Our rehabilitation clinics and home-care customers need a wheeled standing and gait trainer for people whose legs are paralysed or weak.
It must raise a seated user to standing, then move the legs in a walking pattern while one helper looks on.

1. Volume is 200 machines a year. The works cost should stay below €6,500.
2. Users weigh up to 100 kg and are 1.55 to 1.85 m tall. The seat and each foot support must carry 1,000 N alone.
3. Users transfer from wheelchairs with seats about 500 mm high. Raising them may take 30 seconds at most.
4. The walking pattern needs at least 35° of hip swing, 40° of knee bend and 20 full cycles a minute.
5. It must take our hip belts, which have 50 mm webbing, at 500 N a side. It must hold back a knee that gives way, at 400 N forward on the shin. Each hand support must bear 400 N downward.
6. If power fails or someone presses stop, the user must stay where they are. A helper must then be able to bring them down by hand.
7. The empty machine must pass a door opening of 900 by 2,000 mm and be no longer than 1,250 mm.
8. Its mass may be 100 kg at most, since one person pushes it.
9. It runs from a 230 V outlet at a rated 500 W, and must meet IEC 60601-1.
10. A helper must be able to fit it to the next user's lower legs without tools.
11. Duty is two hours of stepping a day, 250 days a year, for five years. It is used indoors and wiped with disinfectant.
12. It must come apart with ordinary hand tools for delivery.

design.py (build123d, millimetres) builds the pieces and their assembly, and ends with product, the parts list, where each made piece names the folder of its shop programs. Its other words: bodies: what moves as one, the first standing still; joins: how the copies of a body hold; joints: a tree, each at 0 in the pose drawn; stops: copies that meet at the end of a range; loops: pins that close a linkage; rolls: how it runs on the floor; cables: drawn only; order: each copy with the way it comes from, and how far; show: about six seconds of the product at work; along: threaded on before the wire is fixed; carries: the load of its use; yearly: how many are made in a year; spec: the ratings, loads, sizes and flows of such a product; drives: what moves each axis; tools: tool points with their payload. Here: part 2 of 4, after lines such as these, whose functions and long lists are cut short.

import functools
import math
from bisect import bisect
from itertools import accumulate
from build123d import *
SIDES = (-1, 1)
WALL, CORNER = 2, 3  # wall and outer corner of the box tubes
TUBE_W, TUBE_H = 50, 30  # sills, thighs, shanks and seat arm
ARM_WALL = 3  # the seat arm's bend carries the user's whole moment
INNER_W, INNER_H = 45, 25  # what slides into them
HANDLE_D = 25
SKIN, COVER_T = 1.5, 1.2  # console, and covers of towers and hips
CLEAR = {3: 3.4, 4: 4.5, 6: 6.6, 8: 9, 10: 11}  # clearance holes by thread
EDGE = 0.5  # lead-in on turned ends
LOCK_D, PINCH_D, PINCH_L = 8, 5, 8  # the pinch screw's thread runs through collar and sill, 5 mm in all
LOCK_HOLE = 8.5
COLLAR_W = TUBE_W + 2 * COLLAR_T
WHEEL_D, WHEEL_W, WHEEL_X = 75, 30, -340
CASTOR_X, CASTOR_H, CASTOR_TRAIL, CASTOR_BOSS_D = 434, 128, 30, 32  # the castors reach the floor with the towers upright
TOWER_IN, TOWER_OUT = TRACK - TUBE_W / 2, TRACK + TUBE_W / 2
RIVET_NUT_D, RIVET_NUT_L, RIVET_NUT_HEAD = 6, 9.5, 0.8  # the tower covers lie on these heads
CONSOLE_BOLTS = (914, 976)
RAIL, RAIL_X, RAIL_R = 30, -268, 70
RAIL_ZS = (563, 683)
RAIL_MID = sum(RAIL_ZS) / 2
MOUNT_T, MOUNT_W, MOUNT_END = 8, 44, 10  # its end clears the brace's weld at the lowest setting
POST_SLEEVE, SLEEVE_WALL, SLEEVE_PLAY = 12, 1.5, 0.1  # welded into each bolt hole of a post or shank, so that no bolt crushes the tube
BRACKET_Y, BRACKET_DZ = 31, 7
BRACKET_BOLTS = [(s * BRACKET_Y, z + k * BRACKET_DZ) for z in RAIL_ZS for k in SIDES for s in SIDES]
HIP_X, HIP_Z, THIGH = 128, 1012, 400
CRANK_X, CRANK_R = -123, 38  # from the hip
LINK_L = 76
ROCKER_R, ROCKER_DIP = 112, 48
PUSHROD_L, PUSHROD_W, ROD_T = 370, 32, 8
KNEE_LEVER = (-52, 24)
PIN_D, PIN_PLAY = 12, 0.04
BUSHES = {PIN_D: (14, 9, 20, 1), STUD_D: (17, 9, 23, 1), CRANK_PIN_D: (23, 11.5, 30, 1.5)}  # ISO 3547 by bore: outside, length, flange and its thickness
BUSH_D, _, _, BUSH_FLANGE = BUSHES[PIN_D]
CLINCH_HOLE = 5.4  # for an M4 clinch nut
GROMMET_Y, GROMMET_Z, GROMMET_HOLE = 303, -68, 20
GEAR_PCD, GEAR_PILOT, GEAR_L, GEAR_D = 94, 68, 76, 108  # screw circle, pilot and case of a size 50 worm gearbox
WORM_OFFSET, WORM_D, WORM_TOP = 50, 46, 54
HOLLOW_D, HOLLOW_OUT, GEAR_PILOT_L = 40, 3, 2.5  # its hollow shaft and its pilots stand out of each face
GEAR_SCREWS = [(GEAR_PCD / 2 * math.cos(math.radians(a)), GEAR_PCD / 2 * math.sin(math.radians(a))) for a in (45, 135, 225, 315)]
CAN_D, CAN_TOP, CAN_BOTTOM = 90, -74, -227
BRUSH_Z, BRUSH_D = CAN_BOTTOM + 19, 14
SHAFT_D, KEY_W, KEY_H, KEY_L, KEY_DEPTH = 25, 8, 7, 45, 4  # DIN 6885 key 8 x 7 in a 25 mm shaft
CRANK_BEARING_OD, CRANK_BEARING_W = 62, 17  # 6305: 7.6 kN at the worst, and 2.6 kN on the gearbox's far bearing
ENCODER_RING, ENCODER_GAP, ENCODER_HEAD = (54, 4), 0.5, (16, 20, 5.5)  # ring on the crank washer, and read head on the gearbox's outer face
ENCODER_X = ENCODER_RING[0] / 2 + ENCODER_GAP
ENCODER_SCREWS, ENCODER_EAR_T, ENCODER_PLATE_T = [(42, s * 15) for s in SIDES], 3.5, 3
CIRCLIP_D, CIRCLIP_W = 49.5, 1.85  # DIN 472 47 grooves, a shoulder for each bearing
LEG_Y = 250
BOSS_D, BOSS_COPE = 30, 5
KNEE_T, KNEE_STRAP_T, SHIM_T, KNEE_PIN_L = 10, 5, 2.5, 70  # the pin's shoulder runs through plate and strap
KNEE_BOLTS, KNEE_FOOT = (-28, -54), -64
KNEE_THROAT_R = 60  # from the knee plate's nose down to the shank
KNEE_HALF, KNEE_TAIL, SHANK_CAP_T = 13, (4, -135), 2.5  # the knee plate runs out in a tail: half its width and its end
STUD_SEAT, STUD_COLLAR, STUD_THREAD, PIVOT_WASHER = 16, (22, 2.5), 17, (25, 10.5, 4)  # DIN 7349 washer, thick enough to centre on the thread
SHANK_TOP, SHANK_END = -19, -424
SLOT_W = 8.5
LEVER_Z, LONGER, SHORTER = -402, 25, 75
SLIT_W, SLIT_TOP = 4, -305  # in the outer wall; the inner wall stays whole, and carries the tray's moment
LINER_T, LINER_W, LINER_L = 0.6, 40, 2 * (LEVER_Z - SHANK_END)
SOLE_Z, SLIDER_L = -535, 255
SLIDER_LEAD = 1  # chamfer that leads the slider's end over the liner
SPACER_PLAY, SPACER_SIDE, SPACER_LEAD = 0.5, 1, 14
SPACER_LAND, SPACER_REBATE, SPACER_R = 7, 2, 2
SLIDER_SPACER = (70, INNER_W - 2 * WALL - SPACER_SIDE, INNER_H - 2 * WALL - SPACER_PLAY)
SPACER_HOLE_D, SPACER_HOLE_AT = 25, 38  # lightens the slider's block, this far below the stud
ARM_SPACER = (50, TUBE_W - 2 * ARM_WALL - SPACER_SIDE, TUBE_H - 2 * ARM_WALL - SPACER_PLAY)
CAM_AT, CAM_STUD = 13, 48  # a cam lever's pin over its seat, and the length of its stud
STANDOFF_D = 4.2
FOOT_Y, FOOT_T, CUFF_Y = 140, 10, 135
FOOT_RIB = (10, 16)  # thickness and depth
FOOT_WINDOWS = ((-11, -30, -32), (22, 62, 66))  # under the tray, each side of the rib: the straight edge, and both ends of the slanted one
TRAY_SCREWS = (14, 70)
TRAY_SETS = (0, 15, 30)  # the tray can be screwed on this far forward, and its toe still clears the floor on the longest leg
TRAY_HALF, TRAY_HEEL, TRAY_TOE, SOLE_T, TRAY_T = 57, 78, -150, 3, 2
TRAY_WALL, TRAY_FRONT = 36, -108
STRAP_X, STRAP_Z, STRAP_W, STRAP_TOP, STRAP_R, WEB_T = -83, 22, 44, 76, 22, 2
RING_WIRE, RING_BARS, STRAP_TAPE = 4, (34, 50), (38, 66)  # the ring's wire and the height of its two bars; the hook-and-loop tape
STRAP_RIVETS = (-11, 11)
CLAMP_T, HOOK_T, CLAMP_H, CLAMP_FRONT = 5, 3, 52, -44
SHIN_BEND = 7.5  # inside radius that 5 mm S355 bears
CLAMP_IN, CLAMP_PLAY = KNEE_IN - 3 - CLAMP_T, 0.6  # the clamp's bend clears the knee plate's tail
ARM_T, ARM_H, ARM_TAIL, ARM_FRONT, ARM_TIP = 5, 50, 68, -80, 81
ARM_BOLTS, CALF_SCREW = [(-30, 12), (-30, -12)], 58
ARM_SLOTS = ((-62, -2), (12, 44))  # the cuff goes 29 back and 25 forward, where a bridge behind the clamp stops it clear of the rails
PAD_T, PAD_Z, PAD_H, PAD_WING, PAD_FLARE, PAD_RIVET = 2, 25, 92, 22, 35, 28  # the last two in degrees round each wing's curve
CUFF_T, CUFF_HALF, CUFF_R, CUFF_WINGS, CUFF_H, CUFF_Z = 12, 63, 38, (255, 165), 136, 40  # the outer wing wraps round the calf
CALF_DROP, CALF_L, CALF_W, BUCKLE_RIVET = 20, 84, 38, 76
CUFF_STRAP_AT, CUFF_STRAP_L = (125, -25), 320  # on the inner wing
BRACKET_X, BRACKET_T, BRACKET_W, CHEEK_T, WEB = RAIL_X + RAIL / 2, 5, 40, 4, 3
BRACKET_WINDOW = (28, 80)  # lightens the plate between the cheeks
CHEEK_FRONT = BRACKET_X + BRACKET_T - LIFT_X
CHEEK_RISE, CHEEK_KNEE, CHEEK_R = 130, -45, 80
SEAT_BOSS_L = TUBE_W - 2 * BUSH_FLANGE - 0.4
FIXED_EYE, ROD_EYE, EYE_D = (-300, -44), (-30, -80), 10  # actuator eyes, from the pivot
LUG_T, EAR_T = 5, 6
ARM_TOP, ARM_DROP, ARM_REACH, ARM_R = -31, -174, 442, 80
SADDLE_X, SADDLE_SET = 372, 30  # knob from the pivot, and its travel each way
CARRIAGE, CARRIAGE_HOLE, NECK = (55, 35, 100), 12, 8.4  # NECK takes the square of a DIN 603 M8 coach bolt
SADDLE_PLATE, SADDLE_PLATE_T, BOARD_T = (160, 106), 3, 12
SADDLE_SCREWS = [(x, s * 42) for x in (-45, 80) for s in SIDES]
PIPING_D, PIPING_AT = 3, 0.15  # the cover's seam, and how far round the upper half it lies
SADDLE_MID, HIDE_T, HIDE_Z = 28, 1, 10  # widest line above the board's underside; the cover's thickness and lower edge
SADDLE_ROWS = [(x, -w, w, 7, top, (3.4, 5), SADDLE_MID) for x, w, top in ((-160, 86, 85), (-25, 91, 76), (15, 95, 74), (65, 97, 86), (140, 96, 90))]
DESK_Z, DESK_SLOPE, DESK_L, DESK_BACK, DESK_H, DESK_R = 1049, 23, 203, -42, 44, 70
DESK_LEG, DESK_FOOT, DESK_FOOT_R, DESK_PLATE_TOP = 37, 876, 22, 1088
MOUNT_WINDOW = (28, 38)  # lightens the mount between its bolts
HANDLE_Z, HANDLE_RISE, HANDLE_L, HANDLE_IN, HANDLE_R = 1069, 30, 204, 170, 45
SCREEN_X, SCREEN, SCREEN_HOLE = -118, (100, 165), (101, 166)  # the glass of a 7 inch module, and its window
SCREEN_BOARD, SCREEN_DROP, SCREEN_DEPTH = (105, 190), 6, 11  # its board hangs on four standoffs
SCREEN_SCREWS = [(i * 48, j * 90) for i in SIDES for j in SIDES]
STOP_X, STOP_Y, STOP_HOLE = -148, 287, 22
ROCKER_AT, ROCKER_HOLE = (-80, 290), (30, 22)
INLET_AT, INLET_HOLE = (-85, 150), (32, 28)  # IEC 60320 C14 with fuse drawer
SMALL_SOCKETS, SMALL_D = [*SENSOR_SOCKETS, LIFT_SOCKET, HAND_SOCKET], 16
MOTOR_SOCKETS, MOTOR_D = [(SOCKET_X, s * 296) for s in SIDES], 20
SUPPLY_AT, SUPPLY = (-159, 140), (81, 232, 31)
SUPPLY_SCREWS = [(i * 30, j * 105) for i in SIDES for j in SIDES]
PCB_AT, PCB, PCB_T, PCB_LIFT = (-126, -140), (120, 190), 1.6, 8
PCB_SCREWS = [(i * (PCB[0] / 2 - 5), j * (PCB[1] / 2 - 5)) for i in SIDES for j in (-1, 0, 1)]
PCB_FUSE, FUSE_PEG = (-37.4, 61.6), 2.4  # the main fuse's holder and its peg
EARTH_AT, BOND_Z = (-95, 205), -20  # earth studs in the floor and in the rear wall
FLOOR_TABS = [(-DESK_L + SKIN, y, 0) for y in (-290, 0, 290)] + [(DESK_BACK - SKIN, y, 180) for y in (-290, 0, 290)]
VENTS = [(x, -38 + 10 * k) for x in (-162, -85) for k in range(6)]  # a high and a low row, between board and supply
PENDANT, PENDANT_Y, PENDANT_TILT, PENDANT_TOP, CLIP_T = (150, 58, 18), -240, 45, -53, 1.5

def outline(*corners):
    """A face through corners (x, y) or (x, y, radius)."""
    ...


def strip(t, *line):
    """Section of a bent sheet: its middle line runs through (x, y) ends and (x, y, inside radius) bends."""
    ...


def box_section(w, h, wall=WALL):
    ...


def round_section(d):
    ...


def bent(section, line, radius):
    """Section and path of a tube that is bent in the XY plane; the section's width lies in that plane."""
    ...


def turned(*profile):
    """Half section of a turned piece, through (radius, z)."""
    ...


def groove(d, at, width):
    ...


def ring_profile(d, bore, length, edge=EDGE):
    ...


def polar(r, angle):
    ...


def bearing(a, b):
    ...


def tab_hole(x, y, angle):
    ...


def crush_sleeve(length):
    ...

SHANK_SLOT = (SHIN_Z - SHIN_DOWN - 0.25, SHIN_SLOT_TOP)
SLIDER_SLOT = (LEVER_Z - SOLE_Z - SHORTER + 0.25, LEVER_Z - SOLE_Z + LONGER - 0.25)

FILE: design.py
def make_knee_plate():
    """Welded all round to the shank. Its tail feeds the knee's moment in by degrees, and ends where the tube's bending is nil; the bolts hold the strap opposite."""
    tip, end = KNEE_TAIL
    with BuildPart() as plate:
        extrude(outline((-73, 5, 12), (-75, 41, 12), (19, 45, 38), (KNEE_HALF, KNEE_BOLTS[0], 60), (KNEE_HALF, KNEE_FOOT, 60), (tip, end, 3), (-tip, end, 3), (-KNEE_HALF, KNEE_FOOT, 60), (-16, -8, KNEE_THROAT_R)), KNEE_T)
        Hole(PIN_D / 2)
        with Locations(KNEE_LEVER):
            Hole(STUD_SEAT / 2)
        with Locations(*[(0, z) for z in KNEE_BOLTS]):
            Hole(LOCK_HOLE / 2)
    return plate.part


def make_knee_strap():
    with BuildPart() as plate:
        extrude(outline((-19, 30, 12), (19, 30, 12), (19, KNEE_FOOT, 4), (-19, KNEE_FOOT, 4)), KNEE_STRAP_T)
        Hole(PIN_D / 2)
        with Locations(*[(0, z) for z in KNEE_BOLTS]):
            Hole(LOCK_HOLE / 2)
    return plate.part


def make_knee_shim():
    # Gives the thigh room between the knee plates
    with BuildPart() as shim:
        extrude(outline((-12, SHANK_TOP, 2), (12, SHANK_TOP, 2), (12, KNEE_FOOT, 2), (-12, KNEE_FOOT, 2)), SHIM_T)
        with Locations(*[(0, z) for z in KNEE_BOLTS]):
            Hole(CLEAR[8] / 2)
    return shim.part


def make_knee_sleeve():
    return crush_sleeve(TUBE_W)


def make_shank_cap():
    # Welded into the shank's mouth, it keeps the tube square under the one-sided knee plate
    with BuildPart() as cap:
        with BuildSketch():
            RectangleRounded(TUBE_H - 2 * WALL - 0.2, TUBE_W - 2 * WALL - 0.2, 2)
        extrude(amount=SHANK_CAP_T)
    return cap.part


def make_shank():
    """+y is outward. Turned about, it serves the other leg."""
    with BuildPart() as shank:
        extrude(Plane.XY.offset(SHANK_END) * box_section(TUBE_H, TUBE_W), SHANK_TOP - SHANK_END)
        with BuildSketch(Plane.XZ):
            with Locations(*[(0, z) for z in KNEE_BOLTS]):
                Circle((POST_SLEEVE + SLEEVE_PLAY) / 2)
        extrude(amount=TUBE_W, both=True, mode=Mode.SUBTRACT)
        with BuildSketch(Plane.XZ):
            SlotCenterPoint((0, SHANK_END), (0, SLIT_TOP), SLIT_W)  # lets the cam lever pinch the slider
        extrude(amount=-TUBE_W, mode=Mode.SUBTRACT)
        with BuildSketch(Plane.YZ):
            SlotCenterPoint((0, sum(SHANK_SLOT) / 2), (0, SHANK_SLOT[1]), SLOT_W)
            with Locations((0, LEVER_Z)):
                Circle(SLOT_W / 2)
        extrude(amount=TUBE_H, both=True, mode=Mode.SUBTRACT)
    return shank.part


def make_shank_liner():
    # Glued inside the shank's front wall, round the lever's stud. It takes up the slider's play, so that the lever's squeeze reaches the slider;
    # its gauge is picked to suit the tubes' batch
    with BuildPart() as liner:
        with BuildSketch():
            RectangleRounded(LINER_L, LINER_W, 2)
        extrude(amount=LINER_T)
        Hole(CLEAR[8] / 2)
    return liner.part


def make_slider():
    with BuildPart() as slider:
        extrude(box_section(INNER_H, INNER_W), SLIDER_L)
        with BuildSketch(Plane.YZ):
            SlotCenterPoint((0, sum(SLIDER_SLOT) / 2), (0, SLIDER_SLOT[1]), SLOT_W)
        extrude(amount=INNER_H, both=True, mode=Mode.SUBTRACT)
        with BuildSketch(Plane.XZ):
            with Locations(*[(s * INNER_H / 2, SLIDER_L) for s in SIDES]):
                RegularPolygon(SLIDER_LEAD, 4)
        extrude(amount=INNER_W, both=True, mode=Mode.SUBTRACT)
    return slider.part


def spacer(size, eye):
    """A block from its hole, which lies eye from its end at +x; the bolt enters from +z."""
    length, width, thick = size
    w, t = width / 2, thick / 2
    half = [(w, -t, SPACER_R), (w, SPACER_LAND - t), (w - SPACER_REBATE, SPACER_LAND - t), (w - SPACER_REBATE, t)]
    with BuildPart() as filler:
        extrude(Plane.YZ.offset(eye) * outline(*half, *[(-y, *more) for y, *more in half[::-1]]), -length)
        with Locations((0, 0, t)):
            CounterSinkHole(LOCK_HOLE / 2, SPACER_LEAD / 2, counter_sink_angle=90)
    return filler.part


def make_slider_spacer():
    """Dropped into the slider, it stands on the foot plate with its hole at the slot's lower end; there it is threaded, and then rides on the stud."""
    with BuildPart() as filler:
        add(spacer(SLIDER_SPACER, LEVER_Z - SOLE_Z - SHORTER))
        with Locations((SPACER_HOLE_AT, 0)):
            Hole(SPACER_HOLE_D / 2)
    return filler.part


def make_foot_plate():
    """From the slider's axis; +y is inward."""
    tray, w = LEG_Y - FOOT_Y, INNER_W / 2
    front = TRAY_SCREWS[0] - TRAY_SETS[-1] - 24
    with BuildPart() as plate:
        extrude(outline((-16, -w - 3, 3), (16, -w - 3, 3), (19, w + 2, 14), (74, w + 2, 16), (82, tray + 14, 12), (front, tray + 14, 12), (-44, tray - 26, 12), (-34, 0, 20)), FOOT_T)
        for spine, near, far in FOOT_WINDOWS:
            extrude(outline((spine, 56, 6), (near, 56, 6), (far, tray - 13, 6), (spine, tray - 13, 6)), FOOT_T, mode=Mode.SUBTRACT)
        with Locations(*[(x - forward_by, tray) for x in TRAY_SCREWS for forward_by in TRAY_SETS]):
            Hole(6 / 2)
    return plate.part


def make_foot_rib():
    # Under the foot plate, from the slider's axis inward along x; it keeps the plate from bending the slider's wall
    depth, w, end = FOOT_RIB[1], INNER_W / 2, LEG_Y - FOOT_Y - 12
    with BuildPart() as rib:
        extrude(outline((-w, 0), (-w, -4), (0, -depth, 20), (2 * w, -depth, 40), (end, -4), (end, 0)), FOOT_RIB[0])
    return rib.part


def make_tray_sole():
    with BuildPart() as sole:
        with BuildSketch():
            add(outline((TRAY_TOE, -TRAY_HALF, 25), (TRAY_HEEL, -TRAY_HALF), (TRAY_HEEL, TRAY_HALF), (TRAY_TOE, TRAY_HALF, 25)))
            with Locations((TRAY_HEEL, 0)):
                Circle(TRAY_HALF)
            with Locations(*[(x, 0) for x in TRAY_SCREWS]):
                SlotOverall(32, CLEAR[6], rotation=90, mode=Mode.SUBTRACT)
        extrude(amount=SOLE_T)
    return sole.part


def make_tray_wall():
    """Heel wall, with ears for the instep strap, and slotted ones for an ankle strap where a user needs one."""
    far = TRAY_HEEL + 2 * TRAY_HALF
    with BuildPart() as wall:
        with BuildSketch():
            SlotCenterPoint((TRAY_TOE, 0), (TRAY_HEEL, 0), 2 * (TRAY_HALF + TRAY_T))
            SlotCenterPoint((TRAY_TOE, 0), (TRAY_HEEL, 0), 2 * TRAY_HALF, mode=Mode.SUBTRACT)
        extrude(amount=STRAP_TOP + 10)
        side = outline((TRAY_FRONT, 0), (far, 0), (far, TRAY_WALL), (74, TRAY_WALL), (74, 82, 7), (22, 40), (-16, 20, 30), (-40, 22, 20), (-58, 50, 6), (TRAY_FRONT, 50, 6))
        extrude(Plane.XZ * side, 2 * TRAY_HALF, both=True, mode=Mode.INTERSECT)
        with BuildSketch(Plane.XZ):
            SlotCenterPoint((49, 52), (64, 64), 5)
            with Locations(*[(STRAP_X + x, STRAP_Z) for x in STRAP_RIVETS]):
                Circle(4.2 / 2)
        extrude(amount=2 * TRAY_HALF, both=True, mode=Mode.SUBTRACT)
    return wall.part


def make_foot_strap():
    """Riveted on the outer side; it is drawn through the ring on the inner side, +y, and folded back on its hook-and-loop tape."""
    y, fold, bar = TRAY_HALF + TRAY_T + WEB_T / 2, RING_WIRE + WEB_T, RING_BARS[1]
    with BuildPart() as strap:
        with BuildSketch(Plane.YZ):
            with Locations((y + fold / 2, bar)):
                Circle(RING_WIRE / 2 + WEB_T)
                Circle(RING_WIRE / 2, mode=Mode.SUBTRACT)
                Rectangle(2 * fold, fold, align=(Align.CENTER, Align.MIN), mode=Mode.SUBTRACT)
            add(strip(WEB_T, (-y, STRAP_Z - 12), (-y, STRAP_TOP, STRAP_R), (y, STRAP_TOP, STRAP_R), (y, bar)))
            add(strip(WEB_T, (y + fold, bar), (y + fold, STRAP_TOP + fold, STRAP_R + fold), (-STRAP_TAPE[1] / 2 - 8, STRAP_TOP + fold)))
        extrude(amount=STRAP_W / 2, both=True)
        with Locations(Plane.XZ.offset(y)), Locations(*[(x, STRAP_Z) for x in STRAP_RIVETS]):
            Hole(4.2 / 2, WEB_T)
    return strap.part


def make_shin_clamp():
    """From the shank's axis; +y is inward. Turned over, it serves the other leg."""
    x, y = (TUBE_H + CLAMP_T) / 2, LEG_Y - CLAMP_IN - CLAMP_T / 2
    with BuildPart() as clamp:
        extrude(strip(CLAMP_T, (x, 2 - TUBE_W / 2), (x, y, SHIN_BEND), (CLAMP_FRONT, y)), CLAMP_H / 2, both=True)
        fillet(clamp.edges().filter_by(Axis.X).group_by(Axis.Y)[0], 5)
        with Locations(Plane.YZ):
            Hole(SLOT_W / 2)
        with Locations(Plane.XZ), Locations(*ARM_BOLTS):
            Hole(CLEAR[6] / 2)
    return clamp.part


def make_clamp_hook():
    """Lies loose on the shank's front, so that the lever draws it tight and frees it; its flange and its end keep the clamp square."""
    x, y = -(TUBE_H + HOOK_T) / 2, -(TUBE_W + HOOK_T) / 2 - CLAMP_PLAY
    with BuildPart() as hook:
        extrude(strip(HOOK_T, (x, LEG_Y - CLAMP_IN - CLAMP_T - CLAMP_PLAY), (x, y, CORNER), (0, y)), CLAMP_H / 2, both=True)
        fillet(hook.edges().filter_by(Axis.Y).group_by(Axis.X)[-1], 5)
        with Locations(Plane.YZ):
            Hole(SLOT_W / 2)
    return hook.part


def make_shin_arm():
    x, y, tip = ARM_FRONT + ARM_T / 2, LEG_Y - CLAMP_IN + ARM_T / 2, LEG_Y - ARM_TIP
    with BuildPart() as arm:
        extrude(strip(ARM_T, (ARM_TAIL, y), (x, y, SHIN_BEND), (x, tip)), ARM_H / 2, both=True)
        fillet(arm.edges().filter_by(Axis.Y).group_by(Axis.X)[-1], 6)
        chamfer(arm.edges().filter_by(Axis.X).group_by(Axis.Y)[-1], 18)
        with BuildSketch(Plane.XZ):
            for start, end in ARM_SLOTS:
                with Locations(*[((start + end) / 2, z) for _, z in ARM_BOLTS]):
                    SlotOverall(end - start, CLEAR[6])
            with Locations((CALF_SCREW, 0)):
                Circle(4 / 2)
        extrude(amount=-tip, mode=Mode.SUBTRACT)
        with BuildSketch(Plane.YZ), Locations((LEG_Y - CUFF_Y, 0)):
            SlotOverall(36, CLEAR[6])
        extrude(amount=ARM_FRONT, mode=Mode.SUBTRACT)
    return arm.part


def pad_rivets(x, z):
    """Places on the shin plate's front, pointing out of it; the middle of the cuff's front face lies at x, z."""
    r = CUFF_R + CUFF_T
    return [Pos(x + r, s * (CUFF_HALF - r), z) * Rot(0, 0, -s * PAD_RIVET) * Pos(-r - PAD_T, 0, 0) * Rot(0, -90, 0) for s in SIDES]


def make_shin_plate():
    """Cradles the cuff; its front face lies at x = 0."""
    r = CUFF_R + CUFF_T
    lead = (r + PAD_T / 2) * math.tan(math.radians(PAD_FLARE / 2))
    knee, (dy, dx) = CUFF_HALF - r + lead, polar(lead + PAD_WING, PAD_FLARE)
    h = PAD_T / 2
    with BuildPart() as plate:
        extrude(Plane.XY.offset(PAD_Z) * strip(PAD_T, (h + dx, -knee - dy), (h, -knee, r), (h, knee, r), (h + dx, knee + dy)), PAD_H / 2, both=True)
        fillet([e for e in plate.edges() if abs(e.length - PAD_T) < 0.01 and abs(e.center().Y) > knee + dy - 1], 8)
        with Locations(Plane.YZ):
            Hole(6 / 2)
        with Locations(*pad_rivets(PAD_T, CUFF_Z)):
            Hole(4.2 / 2, 2 * PAD_T)
    return plate.part


def cuff_layer(t, inset):
    """Laid open to the rear; the cuff's front face lies at x = 0, and +y is inward."""
    x, y, r = inset + t / 2, CUFF_HALF - inset - t / 2, CUFF_R + CUFF_T - inset - t
    with BuildPart() as layer:
        extrude(strip(t, (CUFF_WINGS[0], -y), (x, -y, r), (x, y, r), (CUFF_WINGS[1], y)), CUFF_H / 2, both=True)
        fillet([e for e in layer.edges().filter_by(Axis.Y) if e.center().X > CUFF_WINGS[1] - 1], 28)
    return layer.part


def make_cuff_shell():
    with BuildPart() as shell:
        add(cuff_layer(WEB_T, 0))
        with Locations(*pad_rivets(0, 0)):
            Hole(4.2 / 2, 3 * WEB_T)
    return shell.part


def make_cuff_pad():
    return cuff_layer(CUFF_T - WEB_T, WEB_T)


def make_calf_strap():
    with BuildPart() as strap:
        extrude(outline((-14, -CALF_W / 2, 8), (CALF_L, -CALF_W / 2, 2), (CALF_L, CALF_W / 2, 2), (-14, CALF_W / 2, 8)), WEB_T)
        with Locations((0, 0), (BUCKLE_RIVET, 0)):
            Hole(CLEAR[4] / 2)
    return strap.part


def make_cuff_strap():
    """Sewn to the inner wing; it goes round the calf into the calf strap's buckle."""
    w = CALF_W / 2
    with BuildPart() as strap:
        extrude(outline((-w, 0, 2), (-w, -CUFF_STRAP_L, 14), (w, -CUFF_STRAP_L, 14), (w, 0, 2)), WEB_T)
        with BuildSketch():
            SlotCenterPoint((0, 45 - CUFF_STRAP_L), (0, 22 - CUFF_STRAP_L), 10)
        extrude(amount=WEB_T, mode=Mode.SUBTRACT)
    return strap.part


# ==== Seat

ARM_LINE = [(0, ARM_TOP), (0, ARM_DROP), (ARM_REACH, ARM_DROP)]
ARM_SLOT = (SADDLE_X - SADDLE_SET + 0.25, SADDLE_X + SADDLE_SET - 0.25)
CHEEK_SLOPE = math.atan2(CHEEK_RISE - BOSS_D / 2, CHEEK_KNEE - CHEEK_FRONT)
CLEVIS_L = BRACKET_W + 5
CLEVIS_GROOVE = (8, BRACKET_W + 0.3, 1.2)  # DIN 6799 8: diameter, place, width
CLEVIS_PROFILE = [(0, -3), (7, -3), (7.5, -2.5), (7.5, 0), (4.97, 0), (4.97, CLEVIS_L - 1), (4, CLEVIS_L), (0, CLEVIS_L)]


def make_bracket_plate():
    with BuildPart() as plate:
        with BuildSketch():
            RectangleRounded(2 * BRACKET_Y + 22, RAIL_ZS[1] - RAIL_ZS[0] + 40, 6)
            RectangleRounded(*BRACKET_WINDOW, 8, mode=Mode.SUBTRACT)
            with Locations(*[(y, z - RAIL_MID) for y, z in BRACKET_BOLTS]):
                Circle(CLEAR[6] / 2, mode=Mode.SUBTRACT)
        extrude(amount=BRACKET_T)
    return plate.part


def make_bracket_cheek():
    """From the seat's pivot; the lug below takes the actuator."""
    r, (x, y) = BOSS_D / 2, FIXED_EYE
    with BuildPart() as cheek:
        extrude(outline((CHEEK_FRONT, CHEEK_RISE), (CHEEK_FRONT, -r - 5), (x - 15, y - 15, 14), (x + 14, y - 15, 14), (x + 14, -r, 5), (-7, -r), (-7, r), (CHEEK_KNEE, r, CHEEK_R)), CHEEK_T)
        Hole(r)
        with Locations(FIXED_EYE):
            Hole(EYE_D / 2)
    return cheek.part


def make_bracket_top():
    h = WEB / 2
    start = (CHEEK_FRONT + h * math.sin(CHEEK_SLOPE), CHEEK_RISE - h * math.tan(CHEEK_SLOPE) * math.sin(CHEEK_SLOPE) - h / math.cos(CHEEK_SLOPE))
    with BuildPart() as top:
        extrude(strip(WEB, start, (CHEEK_KNEE - h * math.tan(CHEEK_SLOPE / 2), BOSS_D / 2 - h, CHEEK_R), (-10, BOSS_D / 2 - h)), BRACKET_W / 2 - CHEEK_T, both=True)
    return top.part


def make_bracket_floor():
    with BuildPart() as floor:
        with BuildSketch():
            Rectangle(-FIXED_EYE[0] - 35, BRACKET_W - 2 * CHEEK_T, align=(Align.MAX, Align.CENTER))
        extrude(amount=WEB)
    return floor.part


def make_seat_boss():
    with BuildPart() as boss:
        revolve(turned(*ring_profile(BOSS_D, BUSH_D, SEAT_BOSS_L)), Axis.Z)
    return boss.part


def make_seat_arm():
    with BuildPart() as arm:
        sweep(*bent(box_section(TUBE_H, TUBE_W, ARM_WALL), ARM_LINE, ARM_R))
        with BuildSketch(Plane.XZ.offset(-ARM_DROP)):
            SlotCenterPoint((SADDLE_X, 0), (ARM_SLOT[1], 0), SLOT_W)
        extrude(amount=TUBE_H, both=True, mode=Mode.SUBTRACT)
    return arm.part


def make_seat_lug():
    with BuildPart() as lug:
        with BuildSketch():
            Circle(17)
            add(outline((-17, 0), (-17, -24), (-11, -84, 4), (11, -84, 4), (17, -24), (17, 0)))
        extrude(amount=LUG_T)
        Hole(PIN_D / 2)
    return lug.part


def make_actuator_ear():
    # From its eye
    root = -TUBE_H / 2 - ROD_EYE[0]
    with BuildPart() as ear:
        extrude(outline((root, -14), (root, 34), (-14, 10, 13), (-14, -14, 13)), EAR_T)
        Hole(EYE_D / 2)
    return ear.part


def make_clevis_pin():
    with BuildPart() as pin:
        revolve(turned(*CLEVIS_PROFILE), Axis.Z)
        revolve(groove(*CLEVIS_GROOVE), Axis.Z, mode=Mode.SUBTRACT)
    return pin.part


def make_carriage():
    """Slit along one side, so that the knob pinches it on the arm."""
    with BuildPart() as carriage:
        extrude(Plane.YZ * box_section(*CARRIAGE[:2]), CARRIAGE[2] / 2, both=True)
        Hole(CARRIAGE_HOLE / 2)
        with Locations((0, CARRIAGE[0] / 2, 0)):
            Box(CARRIAGE[2], 3 * WALL, SLIT_W, mode=Mode.SUBTRACT)
    return carriage.part


def make_arm_spacer():
    """Pushed in flush with the arm's end, it has its hole at the slot's rear end; there it is threaded, and then rides on the bolt."""
    return spacer(ARM_SPACER, ARM_REACH - SADDLE_X - SADDLE_SET)


def make_saddle_plate():
    with BuildPart() as plate:
        with BuildSketch(), Locations(((SADDLE_SCREWS[0][0] + SADDLE_SCREWS[-1][0]) / 2, 0)):
            RectangleRounded(*SADDLE_PLATE, 15)
        extrude(amount=SADDLE_PLATE_T)
        with Locations(*SADDLE_SCREWS):
            Hole(CLEAR[4] / 2)
        Box(NECK, NECK, 2 * SADDLE_PLATE_T, mode=Mode.SUBTRACT)
    return plate.part


def board_outline(more=0):
    return outline((-105 - more, -38 - more, 20 + more), (0, -70 - more, 60), (108 + more, -66 - more, 25 + more), (108 + more, 66 + more, 25 + more), (0, 70 + more, 60), (-105 - more, 38 + more, 20 + more))


def make_saddle_board():
    with BuildPart() as board:
        extrude(board_outline(), BOARD_T)
        with Locations(*SADDLE_SCREWS):
            Hole(3 / 2)
        Hole(22 / 2)
    return board.part


def section(x, y0, y1, z0, z1, n, mid, slope=0.03):
    """The outline across X at x, widest at height mid; n says how full it is above and below."""
    y, half, edges = (y0 + y1) / 2, (y1 - y0) / 2, []
    for high, power in zip((z1 - mid, z0 - mid), n):
        lean = min(slope * abs(high), 0.6 * half)
        turns = [k * math.pi / 400 for k in range(401)]
        rise = [abs(math.sin(t)) ** (2 / power) if 0 < k < 400 else 0 for k, t in enumerate(turns)]
        fine = [Vector(x, y + (half - lean * r) * math.copysign(abs(math.cos(t)) ** (2 / power), math.cos(t)), mid + high * r) for t, r in zip(turns, rise)]
        run = [0, *accumulate((b - a).length for a, b in zip(fine, fine[1:]))]
        spots = [(bisect(run, s := run[-1] * k / 12) - 1, s) for k in range(1, 12)]
        points = [fine[0], *(fine[i] + (fine[i + 1] - fine[i]) * ((s - run[i]) / (run[i + 1] - run[i])) for i, s in spots), fine[-1]]
        ways = [Vector(0, -lean, way * high).normalized() * (run[-1] / 12) for way in (1, -1)]
        edges.append(Edge.make_spline(points, ways, parameters=list(range(13)), scale=False))
    return Wire(edges)


def rounded(row, depth, dome):
    """Rows that close an end over depth, as a dome or flat with an edge of that radius."""
    x, y0, y1, z0, z1, n, mid = row
    rows = []
    for f in (0.12, 0.2, 0.3, 0.4, 0.5, 0.6, 0.7, 0.8, 0.87, 0.93, 0.97, 0.99, 1):
        k, edge = (f, 0) if dome else (1, abs(depth) * (1 - f))
        rows.append((x + depth * (1 - math.sqrt(1 - f * f)), y0 * k + edge, y1 * k - edge, mid + (z0 - mid) * k + edge * 0.7, mid + (z1 - mid) * k - edge, n, mid))
    return rows


def even(rows, count=30):
    """Rows at even steps, on curves that pass through the given ones and never overshoot them."""
    flat = [r[:5] for r in rows]
    steps = [math.hypot(b[0] - a[0], max(abs(v - u) for u, v in zip(a[1:], b[1:]))) for a, b in zip(flat, flat[1:])]
    rates = [[(v - u) / h for u, v in zip(a, b)] for a, b, h in zip(flat, flat[1:], steps)]
    slopes = [rates[0], *([2 * p * q / (p + q) if p * q > 0 else 0 for p, q in zip(a, b)] for a, b in zip(rates, rates[1:])), rates[-1]]
    out = []
    for i in range(count):
        s, k = i * sum(steps) / (count - 1), 0
        while k < len(steps) - 1 and s > steps[k]:
            s, k = s - steps[k], k + 1
        t, h = s / steps[k], steps[k]
        out.append((*((1 + 2 * t) * (1 - t) ** 2 * a + t * (1 - t) ** 2 * h * p + t * t * (3 - 2 * t) * b + t * t * (t - 1) * h * q for a, b, p, q in zip(flat[k], flat[k + 1], slopes[k], slopes[k + 1])), *rows[0][5:]))
    return out


def saddle_sections(inset):
    rows = even(rounded(SADDLE_ROWS[0], 85, True) + SADDLE_ROWS[1:-1] + rounded(SADDLE_ROWS[-1], -24, False)[::-1], 40)
    sections = []
    for a, (x, y0, y1, z0, z1, n, mid), b in zip([rows[0], *rows], rows, [*rows[1:], rows[-1]]):
        along, across = polar(inset, bearing((a[0], a[2] + a[4]), (2 * b[0] - a[0], b[2] + b[4])))[::-1]
        sections.append(section(x + along, y0 + across, y1 - across, z0 + across, z1 - across, n, mid))
    return sections


@functools.cache
def saddle_body(inset):
    return Solid.make_loft(saddle_sections(inset))

def make_saddle():
    """Moulded foam, with a pommel in front and a recess for the board."""
    with BuildPart() as saddle:
        add(saddle_body(HIDE_T))
        extrude(board_outline(0.3), BOARD_T, mode=Mode.SUBTRACT)
    return saddle.part


def make_saddle_cover():
    with BuildPart() as cover:
        add(saddle_body(0))
        add(saddle_body(HIDE_T), mode=Mode.SUBTRACT)
        split(bisect_by=Plane.XY.offset(HIDE_Z))
    return cover.part


def make_saddle_piping():
    """The cover's seam: up one rear corner, round the sides and the nose, and down the other."""
    *along, corner = [sorted(wire.edges(), key=lambda e: -e.center().Z) for wire in saddle_sections(0.2 - PIPING_D / 2)[:-2]]
    side = [*(top @ PIPING_AT for top, _ in along), corner[0] @ (PIPING_AT / 2), corner[0] @ 0, corner[1] @ 0.05]
    with BuildPart() as piping:
        with BuildLine() as seam:
            Spline(*[(p.X, s * abs(p.Y), p.Z) for s in SIDES for p in side[::s]])
        with BuildSketch(seam.line ^ 0):
            Circle(PIPING_D / 2)
        sweep(path=seam.wire())
    return piping.part


# ==== Console

FLOOR_Z = -DESK_H - SKIN
DESK_TAN = math.tan(math.radians(DESK_SLOPE))
DESK_LEG_TOP = DESK_Z + DESK_LEG * DESK_TAN - DESK_H / math.cos(math.radians(DESK_SLOPE))  # where a leg's front meets the underside
HANDLE_LINE = [(-7.5, 0), (HANDLE_L, 0), (HANDLE_L, -HANDLE_IN)]
DESK_SLEEVE_D, DESK_SLEEVE_L = 16, DESK_LEG - SKIN


def on_desk(x, z, *radius):
    """A point x behind the mounting face and z above the floor, in the console's own x and z."""
    c, s = polar(1, DESK_SLOPE)
    return x * c - (z - DESK_Z) * s, x * s + (z - DESK_Z) * c, *radius


def desk_side():
    """The console and its leg, seen from the side, below the top sheet."""
    return Plane.XZ * outline((-DESK_L - 1, -SKIN), (SKIN * DESK_TAN, -SKIN), on_desk(0, DESK_FOOT), on_desk(-DESK_LEG, DESK_FOOT, DESK_FOOT_R), on_desk(-DESK_LEG, DESK_LEG_TOP), (-DESK_L - 1, -DESK_H))


def desk_plan(rear):
    return outline((rear, -TOWER_OUT), (rear, -TOWER_IN), (DESK_BACK, -TOWER_IN, 2 * SKIN - 2), (DESK_BACK, TOWER_IN, 2 * SKIN - 2), (rear, TOWER_IN), (rear, TOWER_OUT), (-DESK_L, TOWER_OUT, DESK_R), (-DESK_L, -TOWER_OUT, DESK_R))


def make_console_top():
    with BuildPart() as top:
        extrude(desk_plan(0), -SKIN)
        with BuildSketch():
            with Locations((SCREEN_X, 0)):
                Rectangle(*SCREEN_HOLE)
                with Locations(*SCREEN_SCREWS):
                    Circle(STANDOFF_D / 2)
            with Locations(*[(STOP_X, s * STOP_Y) for s in SIDES]):
                Circle((STOP_HOLE + 0.4) / 2)
            with Locations(ROCKER_AT):
                Rectangle(*ROCKER_HOLE)
        extrude(amount=-SKIN, mode=Mode.SUBTRACT)
    return top.part


def make_console_rim():
    """Front and both outer cheeks, in one strip."""
    x, y = -DESK_L + SKIN / 2, TOWER_OUT - SKIN / 2
    with BuildPart() as rim:
        extrude(strip(SKIN, (DESK_L, -y), (x, -y, DESK_R - SKIN), (x, y, DESK_R - SKIN), (DESK_L, y)), -DESK_L)
        extrude(desk_side(), TOWER_OUT + 1, both=True, mode=Mode.INTERSECT)
    return rim.part


def make_console_back():
    """Rear wall and both inner cheeks, in one strip."""
    x, y = DESK_BACK - SKIN / 2, TOWER_IN + SKIN / 2
    with BuildPart() as back:
        extrude(strip(SKIN, (DESK_L, -y), (x, -y, SKIN), (x, y, SKIN), (DESK_L, y)), -DESK_L)
        extrude(desk_side(), TOWER_OUT, both=True, mode=Mode.INTERSECT)
        with Locations(Plane.YZ), Locations((EARTH_AT[1], BOND_Z)):
            Hole(4 / 2)
    return back.part


def make_console_shin():
    """Closes the front and foot of a console leg; x from the mounting face, y up from its foot."""
    h = SKIN / 2
    with BuildPart() as shin:
        extrude(strip(SKIN, (h - DESK_LEG, DESK_LEG_TOP - DESK_FOOT), (h - DESK_LEG, h, DESK_FOOT_R - SKIN), (0, h)), TUBE_W / 2 - SKIN, both=True)
        with Locations(Plane.YZ), Locations(*[(z - DESK_FOOT, 0) for z in CONSOLE_BOLTS]):
            Hole(CLEAR[8] / 2)
    return shin.part


def make_console_mount():
    with BuildPart() as mount:
        extrude(outline((-TUBE_W / 2, 0), (TUBE_W / 2, 0), (TUBE_W / 2, DESK_PLATE_TOP - DESK_FOOT, 16), (-TUBE_W / 2, DESK_PLATE_TOP - DESK_FOOT, 16)), MOUNT_T)
        with Locations(*[(0, z - DESK_FOOT) for z in CONSOLE_BOLTS]):
            Hole(CLEAR[8] / 2)
        with BuildSketch(), Locations((0, sum(CONSOLE_BOLTS) / 2 - DESK_FOOT)):
            RectangleRounded(*MOUNT_WINDOW, 6)
        extrude(amount=MOUNT_T, mode=Mode.SUBTRACT)
    return mount.part


def make_console_sleeve():
    # Keeps a bolt from crushing the leg
    with BuildPart() as sleeve:
        revolve(turned(*ring_profile(DESK_SLEEVE_D, CLEAR[8], DESK_SLEEVE_L)), Axis.Z)
    return sleeve.part


def make_console_floor():
    with BuildPart() as floor:
        extrude(desk_plan(DESK_BACK + 17), SKIN)
        with BuildSketch():
            for places, d in ((SMALL_SOCKETS, SMALL_D + 0.3), (MOTOR_SOCKETS, MOTOR_D + 0.3), ([tab_hole(*tab) for tab in FLOOR_TABS], 5), ([EARTH_AT], 4)):
                with Locations(*places):
                    Circle(d / 2)
            with Locations(PCB_AT), Locations(*PCB_SCREWS):
                Circle(STANDOFF_D / 2)
            with Locations(SUPPLY_AT), Locations(*SUPPLY_SCREWS):
                Circle(CLEAR[3] / 2)
            with Locations(INLET_AT):
                Rectangle(*INLET_HOLE)
            with Locations(*VENTS):
                SlotOverall(34, 3)
        extrude(amount=SKIN, mode=Mode.SUBTRACT)
    return floor.part


def make_left_handle():
    """x runs up its stem, y across the machine; the root is cut to the upright mounting face."""
    with BuildPart() as handle:
        sweep(*bent(round_section(HANDLE_D), HANDLE_LINE, HANDLE_R))
        split(bisect_by=Plane.YZ.rotated((0, HANDLE_RISE, 0)), keep=Keep.TOP)
    return handle.part


def make_right_handle():
    with BuildPart() as handle:
        add(make_left_handle())
        mirror(about=Plane.XZ, mode=Mode.REPLACE)
    return handle.part


def make_control_board():
    with BuildPart() as board:
        with BuildSketch():
            Rectangle(*PCB)
            with Locations(*PCB_SCREWS):
                Circle(3.2 / 2, mode=Mode.SUBTRACT)
            with Locations(PCB_FUSE):
                Circle(FUSE_PEG / 2, mode=Mode.SUBTRACT)
        extrude(amount=PCB_T)
    return board.part


# ==== Standard parts

def lathe_part(*profile):
    with BuildPart() as part:
        revolve(turned(*profile), Axis.Z)
    return part.part


def tube_part(d, bore, z0, z1):
    return lathe_part((bore / 2, z0), (d / 2, z0), (d / 2, z1), (bore / 2, z1))


def socket_screw(d, length, head, key):
    """A shank to -z under a head through (radius, z), with a hexagon socket."""
    top = head[-1][1]
    with BuildPart() as screw:
        revolve(turned((0, -length), (0.4 * d, -length), (d / 2, 0.1 * d - length), (d / 2, head[0][1]), *head, (0, top)), Axis.Z)
        with BuildSketch(Plane.XY.offset(top)):
            RegularPolygon(key / 2, 6, major_radius=False)
        extrude(amount=-0.55 * key, mode=Mode.SUBTRACT)
    return screw.part


def button_screw(d, length):
    r, h, key = {3: (2.85, 1.65, 2), 4: (3.8, 2.2, 2.5), 5: (4.75, 2.75, 3), 6: (5.25, 3.3, 4), 8: (7, 4.4, 5)}[d]
    return socket_screw(d, length, [(r, 0), (r, 0.15 * h), (0.9 * r, 0.4 * h), (0.7 * r, 0.74 * h), (0.46 * r, h)], key)


def countersunk_screw(length):
    return socket_screw(6, length, [(3.01, -3.71), (6.72, 0)], 4)


def shoulder_screw(length):
    """ISO 7379 12, with an M10 end."""
    j = (PIN_D - PIN_PLAY) / 2
    return socket_screw(10, length + 16, [(j, -length), (j, 0), (9, 0), (9, 8), (8, 9)], 6)


def rivet(grip):
    return lathe_part((0, -grip - 2.4), (2.4, -grip - 1.7), (3.5, -grip), (2, -grip), (2, 0), (3.5, 0), (2.4, 1.7), (0, 2.4))


def hex_nut(d, across, height, crown=0):
    with BuildPart() as nut:
        with BuildSketch():
            RegularPolygon(across / 2, 6, major_radius=False)
        extrude(amount=height)
        if crown:
            revolve(turned((0, height), (0.47 * across, height), (0.4 * across, crown), (0, crown)), Axis.Z)
        Hole(d / 2)
    return nut.part


def lock_nut(d):
    return hex_nut(d, *{4: (7, 3.2, 5), 6: (10, 5.2, 7), 8: (13, 6.8, 9.2), 10: (16, 8.4, 11.4)}[d])


def washer(d):
    outside, bore, t = {3: (7, 3.2, 0.5), 4: (9, 4.3, 0.8), 8: (16, 8.4, 1.6), 10: (20, 10.5, 2), 12: (24, 13, 2.5)}[d]
    return tube_part(outside, bore, 0, t)


def make_bush(bore=PIN_D):
    d, length, flange, t = BUSHES[bore]
    return lathe_part((bore / 2, -t, 1), (flange / 2, -t), (flange / 2, 0), (d / 2, 0), (d / 2, length - t), (bore / 2, length - t))


def make_crank_bearing_inner():
    return lathe_part((SHAFT_D / 2, 0, 1.1), (18.3, 0), (18.3, CRANK_BEARING_W), (SHAFT_D / 2, CRANK_BEARING_W, 1.1))


def make_rivet_nut():
    """As set, with its bulge behind the tube's wall."""
    r, rim, bulge = RIVET_NUT_D / 2, 4.5, -WALL - 2
    return lathe_part((2, -RIVET_NUT_L), (r, -RIVET_NUT_L), (r, bulge), (rim, bulge), (rim, -WALL), (r, -WALL), (r, 0), (rim, 0), (rim, RIVET_NUT_HEAD), (2.3, RIVET_NUT_HEAD), (2.3, bulge), (2, bulge))


def make_clinch_nut():
    return lathe_part((2, -0.9), (CLINCH_HOLE / 2, -0.9), (CLINCH_HOLE / 2, 0), (3.95, 0), (3.95, 2), (2, 2))


def make_circlip():
    with BuildPart() as clip:
        with BuildSketch():
            Circle(CIRCLIP_D / 2)
            with Locations((0.8, 0)):
                Circle(21.2, mode=Mode.SUBTRACT)
            Rectangle(CIRCLIP_D, 10, align=(Align.MIN, Align.CENTER), mode=Mode.SUBTRACT)
        extrude(amount=CIRCLIP_W - 0.1)
    return clip.part


def make_e_clip(d):
    outside, t = {8: (16, 1), 12: (23, 1.3)}[d]
    with BuildPart() as clip:
        with BuildSketch():
            Circle(outside / 2)
            Circle(d / 2, mode=Mode.SUBTRACT)
            Rectangle(outside, d - 1.5, align=(Align.MIN, Align.CENTER), mode=Mode.SUBTRACT)
        extrude(amount=t)
    return clip.part


def make_lock_pin():
    y, r = COLLAR_W / 2, LOCK_D / 2 - 0.05
    with BuildPart() as pin:
        revolve(outline((0, -y - 6), (6.5, -y - 6), (6.5, -y), (r, -y), (r, y + 9), (2.5, y + 11), (0, y + 11)), Axis.Y)
    return pin.part


def make_lock_bail():
    """Rises from the pin's head, and springs over its tip."""
    y = COLLAR_W / 2
    with BuildPart() as bail:
        with BuildLine(Plane.YZ) as wire_path:
            FilletPolyline((-y - 3, 6.5), (-y - 3, 44), (y + 1.5, 44), (y + 1.5, LOCK_D / 2), radius=5)
        with BuildSketch(Plane.XY.offset(6.5)), Locations((0, -y - 3)):
            Circle(1.5)
        sweep(path=wire_path.wire())
    return bail.part


def make_wheel(width, bore):
    r, w = WHEEL_D / 2, width / 2
    return lathe_part((bore / 2, -w), (12, -w), (14, 3 - w), (r - 11, 3 - w), (r - 9, -w), (r, -w, 6), (r, w, 6), (r - 9, w), (r - 11, w - 3), (14, w - 3), (12, w), (bore / 2, w))


def make_wheel_sleeve():
    w, hub = INNER_W / 2, WHEEL_W / 2 + 0.3
    return lathe_part((4.1, -w), (9, -w), (9, -hub), (6, -hub), (6, hub), (9, hub), (9, w), (4.1, w))


CASTOR_CAPS = [(CASTOR_TRAIL, WHEEL_D / 2, 32), (CASTOR_TRAIL - 12, 82, 15)]


def make_castor_stem():
    z = CASTOR_H
    return lathe_part((0, z - 26), (9, z - 26), (9, z - 22), (6, z - 22), (6, z - 9), (17, z - 9), (17, z - 1), (16, z), (5, z), (5, z + 15), (0, z + 15))


def make_castor_fork():
    top = CASTOR_H - 9.2
    with BuildPart() as fork:
        extrude(Plane.XZ * outline((-18, top), (-18, 78, 60), (9, 9, 26), (CASTOR_TRAIL + 31, 9, 26), (CASTOR_TRAIL + 26, 64, 40), (40, 96), (40, top)), 19, both=True)
        fillet(fork.edges().filter_by(Plane.XZ).filter_by_position(Axis.Z, 0, top - 1), 4)
        with Locations((0, 0, 0)):
            Box(200, 25, 2 * 98, mode=Mode.SUBTRACT)
        revolve(turned((0, top - 17), (9.2, top - 17), (9.2, top - 12.6), (6.1, top - 12.6), (6.1, top), (0, top)), Axis.Z, mode=Mode.SUBTRACT)
        with Locations((CASTOR_TRAIL, 0, WHEEL_D / 2)):
            Cylinder(4, 30, rotation=(90, 0, 0))
        with Locations(*[(x, s * 19, z) for x, z, _ in CASTOR_CAPS[:1] for s in SIDES]):
            Cylinder(CASTOR_CAPS[0][2] / 2, 2, rotation=(90, 0, 0), mode=Mode.SUBTRACT)
        with Locations(*[(x, s * 19, z) for x, z, _ in CASTOR_CAPS[1:] for s in SIDES]):
            Cylinder(CASTOR_CAPS[1][2] / 2, 2, rotation=(90, 0, 0), mode=Mode.SUBTRACT)
    return fork.part


def make_castor_pedal():
    with BuildPart() as pedal:
        extrude(Plane.XZ * outline((40, 98), (40, 116), (52, 116, 4), (68, 110), (67, 106), (56, 107), (58, 100), (82, 88, 2), (78, 80, 2), (54, 90, 4)), 15, both=True)
    return pedal.part


def make_tube_plug():
    r = HANDLE_D / 2
    return lathe_part((0, 3), (r, 3, 2), (r, 0), (r - WALL + 0.3, 0), (r - WALL + 0.3, -10), (r - WALL - 0.5, -12), (r - WALL - 2.5, -12), (r - WALL - 2.5, 0), (0, 0))


def make_lever_stud():
    with BuildPart() as stud:
        revolve(turned((0, -CAM_STUD), (3.3, -CAM_STUD), (4, 0.7 - CAM_STUD), (4, CAM_AT), (0, CAM_AT)), Axis.Z)
        with Locations((0, 0, CAM_AT)):
            Cylinder(5, 17, rotation=(90, 0, 0))
    return stud.part


def make_cam_lever():
    with BuildPart() as lever:
        extrude(Plane.XZ * outline((0, CAM_AT + 3), (26, 8, 40), (48, 8, 40), (66, 14, 1), (65, 18, 1), (47, 14, 40), (27, 15, 40), (4, CAM_AT + 9)), 5, both=True)
        with Locations((0, 0, CAM_AT - 1)):
            Cylinder(10.5, 16, rotation=(90, 0, 0))
        revolve(turned((0, 0), (10, 0), (10, 3), (0, 3)), Axis.Z)
        add(make_lever_stud(), mode=Mode.SUBTRACT)
    return lever.part


def make_coach_bolt():
    with BuildPart() as bolt:
        revolve(turned((0, -50), (3.3, -50), (4, -49.3), (4, 0), (10, 0), (10, 1), (7.5, 3), (4, 4.3), (0, 4.6)), Axis.Z)
        with BuildSketch():
            RectangleRounded(8.1, 8.1, 0.8)
        extrude(amount=-4.6)
    return bolt.part


def make_wing_knob():
    with BuildPart() as knob:
        revolve(turned((0, 0), (8, 0), (7, 16, 2), (0, 16)), Axis.Z)
        with BuildSketch(Plane.XY.offset(5)):
            SlotOverall(40, 8)
        extrude(amount=14)
        Hole(6 / 2, 13)
    return knob.part


def make_star_knob():
    with BuildPart() as knob:
        revolve(turned((0, 0), (10, 0), (10, 8), (20, 10, 1), (20, 21, 3), (0, 22)), Axis.Z)
        with PolarLocations(23, 6):
            Hole(6)
        Hole(8 / 2, 17)
    return knob.part


def make_buckle():
    with BuildPart() as buckle:
        with BuildSketch():
            RectangleRounded(58, CALF_W + 10, 6)
        extrude(amount=6, both=True)
        with Locations((-22, 0)):
            Box(20, CALF_W + 1, WEB_T, mode=Mode.SUBTRACT)
        with Locations((20, 0), (-8, 0)):
            Box(5, CALF_W + 1, 12, mode=Mode.SUBTRACT)
        with Locations((BUCKLE_RIVET - CALF_L - 12, 0)):
            Hole(4.1 / 2)
    return buckle.part


def make_strap_ring():
    """A wire ring in the rolled eye of its plate, which lies on the tray's inner wall."""
    wall, (low, high), w = TRAY_HALF + TRAY_T, RING_BARS, STRAP_W / 2 + RING_WIRE
    y = wall + WEB_T + RING_WIRE / 2
    with BuildPart() as ring:
        with BuildLine(Plane.XZ.offset(-y)) as wire_path:
            FilletPolyline((-w, low), (w, low), (w, high), (-w, high), radius=0.8 * RING_WIRE, close=True)
        with BuildSketch(wire_path.line ^ 0):
            Circle(RING_WIRE / 2)
        sweep(path=wire_path.wire())
        with BuildSketch(Plane.YZ):
            with Locations((y, low)):
                Circle(RING_WIRE / 2 + WEB_T)
            with Locations((wall, low)):
                Rectangle(WEB_T, low - STRAP_Z + 8, align=(Align.MIN, Align.MAX))
        extrude(amount=STRAP_W / 2 - 3, both=True)
        with Locations(Plane.XZ), Locations(*[(x, STRAP_Z) for x in STRAP_RIVETS]):
            Hole(4.2 / 2)
    return ring.part


def make_grommet():
    r = GROMMET_HOLE / 2
    return lathe_part((7, -2.5), (r + 3, -2.5, 1), (r + 3, 0), (r, 0), (r, COVER_T), (r + 1, COVER_T), (r - 0.5, COVER_T + 2.5), (7, COVER_T + 2.5))


def make_cable_tie(width=RAIL, height=RAIL):
    """Round a section of that size, and the lead below it."""
    w, h = width / 2, height / 2
    with BuildPart() as tie:
        with BuildSketch():
            add(outline((-w - 1, h + 1, 4), (-w - 1, -h - 1, 4), (0, -h - 10, 5), (w + 1, -h - 1, 4), (w + 1, h + 1, 4)))
            add(outline((-w, h, 3), (-w, -h - 0.4, 3), (0, -h - 8.8, 4), (w, -h - 0.4, 3), (w, h, 3)), mode=Mode.SUBTRACT)
        extrude(amount=1.8, both=True)
    return tie.part


# ==== Bought drives

def make_gearbox():
    """Either face takes the screws, so that one unit serves both sides."""
    with BuildPart() as case:
        Cylinder(GEAR_D / 2, GEAR_L, rotation=(90, 0, 0))
        Cylinder(GEAR_PILOT / 2, GEAR_L + 2 * GEAR_PILOT_L, rotation=(90, 0, 0))
        revolve(Pos(-WORM_OFFSET, 0) * turned((0, CAN_TOP), (CAN_D / 2, CAN_TOP), (CAN_D / 2, CAN_TOP + 7), (WORM_D / 2, CAN_TOP + 11), (WORM_D / 2, WORM_TOP, 4), (0, WORM_TOP)), Axis((-WORM_OFFSET, 0, 0), (0, 0, 1)))
        with Locations(Plane.XZ):
            Hole((HOLLOW_D + 0.1) / 2)
        with Locations(*[Plane.XZ.offset(s * GEAR_L / 2) for s in SIDES]), Locations(*GEAR_SCREWS):
            Hole(6 / 2, 14)
    return case.part


def make_motor_can():
    r = CAN_D / 2
    with BuildPart() as can:
        revolve(turned((0, CAN_TOP), (r, CAN_TOP), (r, CAN_BOTTOM + 34), (r - 1, CAN_BOTTOM + 33), (r - 1, CAN_BOTTOM, 5), (0, CAN_BOTTOM)), Axis.Z)
        with Locations((0, 0, BRUSH_Z)):
            Box(26, CAN_D - 1, 26)
            Cylinder(9, CAN_D + 2, rotation=(90, 0, 0))
        with Locations(*[Plane.XZ.offset(s * (r + 1)) for s in SIDES]), Locations((0, BRUSH_Z)):
            Hole(BRUSH_D / 2, 4)
        with Locations((0, 0, BRUSH_Z - 7)), PolarLocations(r - 1, 4, 45):
            Cylinder(2.75, 3, rotation=(0, 90, 0))  # the end cap's screws
        with BuildSketch(Plane.XY.offset(CAN_BOTTOM)):
            RegularPolygon(6 / 2, 6, major_radius=False)  # a 6 mm key winds the leg by hand
        extrude(amount=8, mode=Mode.SUBTRACT)
    return can.part


def make_gear_shaft():
    """The gearbox's hollow shaft, from its middle."""
    end, r = GEAR_L / 2 + HOLLOW_OUT, HOLLOW_D / 2
    with BuildPart() as shaft:
        revolve(turned((SHAFT_D / 2, EDGE - end), (SHAFT_D / 2 + EDGE, -end), (r - 2.5, -end), (r, 1 - end), (r, end - 1), (r - 2.5, end), (SHAFT_D / 2 + EDGE, end), (SHAFT_D / 2, end - EDGE)), Axis.Z)
        Box(SHAFT_D / 2 - KEY_DEPTH + KEY_H + 0.3, KEY_W, 2 * end, align=(Align.MIN, Align.CENTER, Align.CENTER), mode=Mode.SUBTRACT)
    return shaft.part


def make_key():
    with BuildPart() as key:
        Box(KEY_H, KEY_W, KEY_L, align=(Align.MIN, Align.CENTER, Align.MIN))
    return key.part


def make_encoder_head():
    """From the crank's axis, on the encoder plate."""
    x, y = ENCODER_SCREWS[-1]
    with BuildPart() as head:
        with Locations((ENCODER_X, 0)):
            Box(*ENCODER_HEAD, align=(Align.MIN, Align.CENTER, Align.MIN))
        with BuildSketch():
            SlotCenterPoint((x, 0), (x, y), 9)
        extrude(amount=ENCODER_EAR_T)
        with Locations(*ENCODER_SCREWS):
            Hole(CLEAR[3] / 2)
    return head.part


LIFT_MOTOR_Y = -21  # the actuator's motor from its rod; the left cuff passes it at its innermost setting
LOWERING_AT, LOWERING_SHAFT = (36, 25, -6), (8, 12)  # on the gear case's right side


def make_actuator_case():
    """Worm gear case with its fixed eye at the origin and its motor hanging below; the rod runs along +x."""
    left = LIFT_MOTOR_Y - 29
    with BuildPart() as case:
        extrude(Plane.YZ.offset(19) * outline((left, -27, 14), (25, -27, 12), (25, 23, 20), (left, 23, 20)), 60)
        with BuildSketch(Plane.XZ):
            SlotCenterPoint((10, 0), (20, 0), 24)
        extrude(amount=BRACKET_W / 2 - CHEEK_T - 0.3, both=True)
        revolve(Pos(48, LIFT_MOTOR_Y) * turned((0, -20), (28, -20), (28, -128, 5), (0, -128)), Axis((48, LIFT_MOTOR_Y, 0), (0, 0, 1)))
        with Locations(Plane.XZ):
            Hole(10.1 / 2)
        with Locations(Plane.YZ.offset(79)):
            Hole(38 / 2, 15)
        add(make_lowering_lever(), mode=Mode.SUBTRACT)
    return case.part


def make_lowering_lever():
    # Held up, it uncouples the worm and lets the seat sink against the actuator's brake
    (x, y, z), (d, depth) = LOWERING_AT, LOWERING_SHAFT
    with BuildPart() as lever:
        with BuildSketch(Plane.XZ.offset(-y)), Locations((x, z)):
            Circle(9)
            SlotCenterPoint((0, -35), (0, -70), 12)
        extrude(amount=-8)
        with Locations((x, y - depth / 2, z)):
            Cylinder(d / 2, depth, rotation=(90, 0, 0))
    return lever.part


def make_actuator_tube():
    return tube_part(38, 25.2, 64, 228)


def make_actuator_cap():
    return lathe_part((12.6, 228), (19, 228), (19, 218), (20.5, 218), (20.5, 232, 3), (12.6, 232))


def make_actuator_rod():
    """From its eye, back along -z."""
    with BuildPart() as ram:
        revolve(turned((0, -182), (12.5, -182), (12.5, -16), (11, -10), (0, -10)), Axis.Z)
        Cylinder(12, BRACKET_W - 2 * EAR_T - 0.6, rotation=(90, 0, 0))
        with Locations(Plane.XZ):
            Hole(10.1 / 2)
    return ram.part


# ==== Bought electrics. Panel parts stand on the panel's outer face at z = 0.

def block(size, z0, z1, radius=0.5):
    with BuildPart() as part:
        with BuildSketch(Plane.XY.offset(z0)):
            RectangleRounded(*size, radius)
        extrude(amount=z1 - z0)
    return part.part


def make_screen():
    """Panel, board and the parts under it; the glass lies on the panel."""
    under = -SCREEN_DROP - PCB_T
    with BuildPart() as screen:
        add(block(SCREEN, -SCREEN_DROP, -1))
        add(block(SCREEN_BOARD, under, -SCREEN_DROP, 2))
        add(block((SCREEN[0] - 20, SCREEN_BOARD[1]), -SCREEN_DEPTH, under))
        with Locations(*SCREEN_SCREWS):
            Hole(CLEAR[3] / 2)
    return screen.part


def make_stop_body():
    r = STOP_HOLE / 2
    return lathe_part((0, -30), (r - 1, -30), (r - 1, -14), (r, -14), (r, 0), (r + 2, 0), (r + 2, 3), (r - 2, 4), (r - 2, 8), (0, 8))


def make_stop_cap():
    return lathe_part((0, 8), (12, 8), (16, 13), (16, 19, 2), (0, 21))


def make_rocker_body():
    with BuildPart() as body:
        add(block([v + 4 for v in ROCKER_HOLE], 0, 3, 2))
        add(block([v - 0.2 for v in ROCKER_HOLE], -20, 0))
        add(block((16, ROCKER_HOLE[1] + 0.8), -SKIN - 2, -SKIN - 0.05, 0.2))
    return body.part


def make_rocker_key():
    with BuildPart() as key:
        extrude(Plane.XZ * outline((-13, 3), (13, 3), (13, 6), (0, 9, 20), (-11, 16, 1)), 9, both=True)
    return key.part


def make_inlet():
    with BuildPart() as inlet:
        add(block([v + 3 for v in INLET_HOLE], 0, 2.5, 2))
        add(block([v - 0.2 for v in INLET_HOLE], -24, 0))
        add(block((16, INLET_HOLE[1] + 0.8), -SKIN - 2, -SKIN - 0.05, 0.2))
        add(block((16.4, 24.4), -14, 2.5, 3), mode=Mode.SUBTRACT)
    return inlet.part


def make_mains_plug():
    with BuildPart() as plug:
        revolve(turned((0, 0), (5, 0), (7, 16), (18.5, 28), (18.5, 48, 1), (0, 48)), Axis.Z)
        with Locations((0, 0, 48)), GridLocations(1, 19, 1, 2):
            Cylinder(2.4, 38)
    return plug.part


def make_cord_connector():
    with BuildPart() as plug:
        add(block((16.2, 24.2), -14, 3, 3))
        add(block((22, 31), 3, 34, 5))
        revolve(turned((0, 34), (8, 34), (5, 54), (0, 54)), Axis.Z)
    return plug.part


def make_socket(d):
    r = d / 2
    return lathe_part((0, -11), (r - 2, -11), (r - 2, -8), (r, -8), (r, 0), (r + 2, 0), (r + 2, 2), (r, 2), (r, 8), (0, 8))


def make_plug(d):
    r = d / 2
    return lathe_part((r, 2), (r + 1.5, 2), (r + 1.5, 11), (r - 0.5, 12), (r - 1, 28), (r - 3, 31), (r - 3, 36), (0, 36), (0, 8), (r, 8))


def make_supply():
    with BuildPart() as supply:
        add(block(SUPPLY[:2], 0, SUPPLY[2], 1))
        with Locations((0, -SUPPLY[1] / 2, SUPPLY[2]), (0, SUPPLY[1] / 2, SUPPLY[2])):
            Box(SUPPLY[0] - 4, 32, 28, mode=Mode.SUBTRACT)  # terminal strips
        with Locations(*SUPPLY_SCREWS):
            Hole(3 / 2, 6)
    return supply.part


KEYS = [(14 + 17 * k, s * 12) for k in range(5) for s in SIDES]


def make_keypad():
    with BuildPart() as pad:
        with Locations((48, 0, PENDANT[2] - 3)):
            Box(84, 40, 1)
        with Locations(*[(x, y, PENDANT[2] - 0.75) for x, y in KEYS]):
            Cylinder(6.5, 3.5)
    return pad.part


def make_pendant_clip():
    """Springs over the handle, whose axis is y."""
    with BuildPart() as clip:
        with BuildSketch(Plane.XZ):
            Circle(HANDLE_D / 2 + CLIP_T)
            Circle(HANDLE_D / 2, mode=Mode.SUBTRACT)
            Rectangle(22, HANDLE_D, align=(Align.CENTER, Align.MAX), mode=Mode.SUBTRACT)
        extrude(amount=15, both=True)
    return clip.part


def make_pendant():
    with BuildPart() as case:
        with BuildSketch():
            RectangleRounded(*PENDANT[:2], 7, align=(Align.MIN, Align.CENTER))
        extrude(amount=PENDANT[2])
        fillet(case.edges().filter_by(Plane.XY), 2)
        with Locations((PENDANT[0], 0, PENDANT[2] / 2)):
            Cylinder(4, 36, rotation=(0, 90, 0))
        add(make_keypad(), mode=Mode.SUBTRACT)
    return case.part


# ==== Where things stand

def meet(a, ra, b, rb):
    """The point ra from a and rb from b, left of the way from a to b."""
    d = math.dist(a, b)
    angle = math.atan2(b[1] - a[1], b[0] - a[0]) + math.acos((ra * ra + d * d - rb * rb) / (2 * ra * d))
    return a[0] + ra * math.cos(angle), a[1] + ra * math.sin(angle)


def gait(crank):
    """Thigh forward, knee bend, and the slopes of link and pushrod, at a crank angle."""
    pin = (CRANK_X + polar(CRANK_R, crank)[0], polar(CRANK_R, crank)[1])
    rocker = meet((0, 0), ROCKER_R, pin, LINK_L)
    hip = ROCKER_DIP + 180 - bearing((0, 0), rocker) % 360
    knee = polar(THIGH, -90 - hip)
    lever = meet(knee, math.hypot(*KNEE_LEVER), pin, PUSHROD_L)
    return hip, bearing(knee, lever) % 360 - bearing((0, 0), KNEE_LEVER) + hip, bearing(pin, rocker), bearing(pin, lever)


def tilt(angle):
    """A turn about y that lifts +x."""
    return Rot(0, -angle, 0)


def outward(s, x, y, z):
    return Pos(x, s * y, z) * Rot(-90 * s, 0, 0)
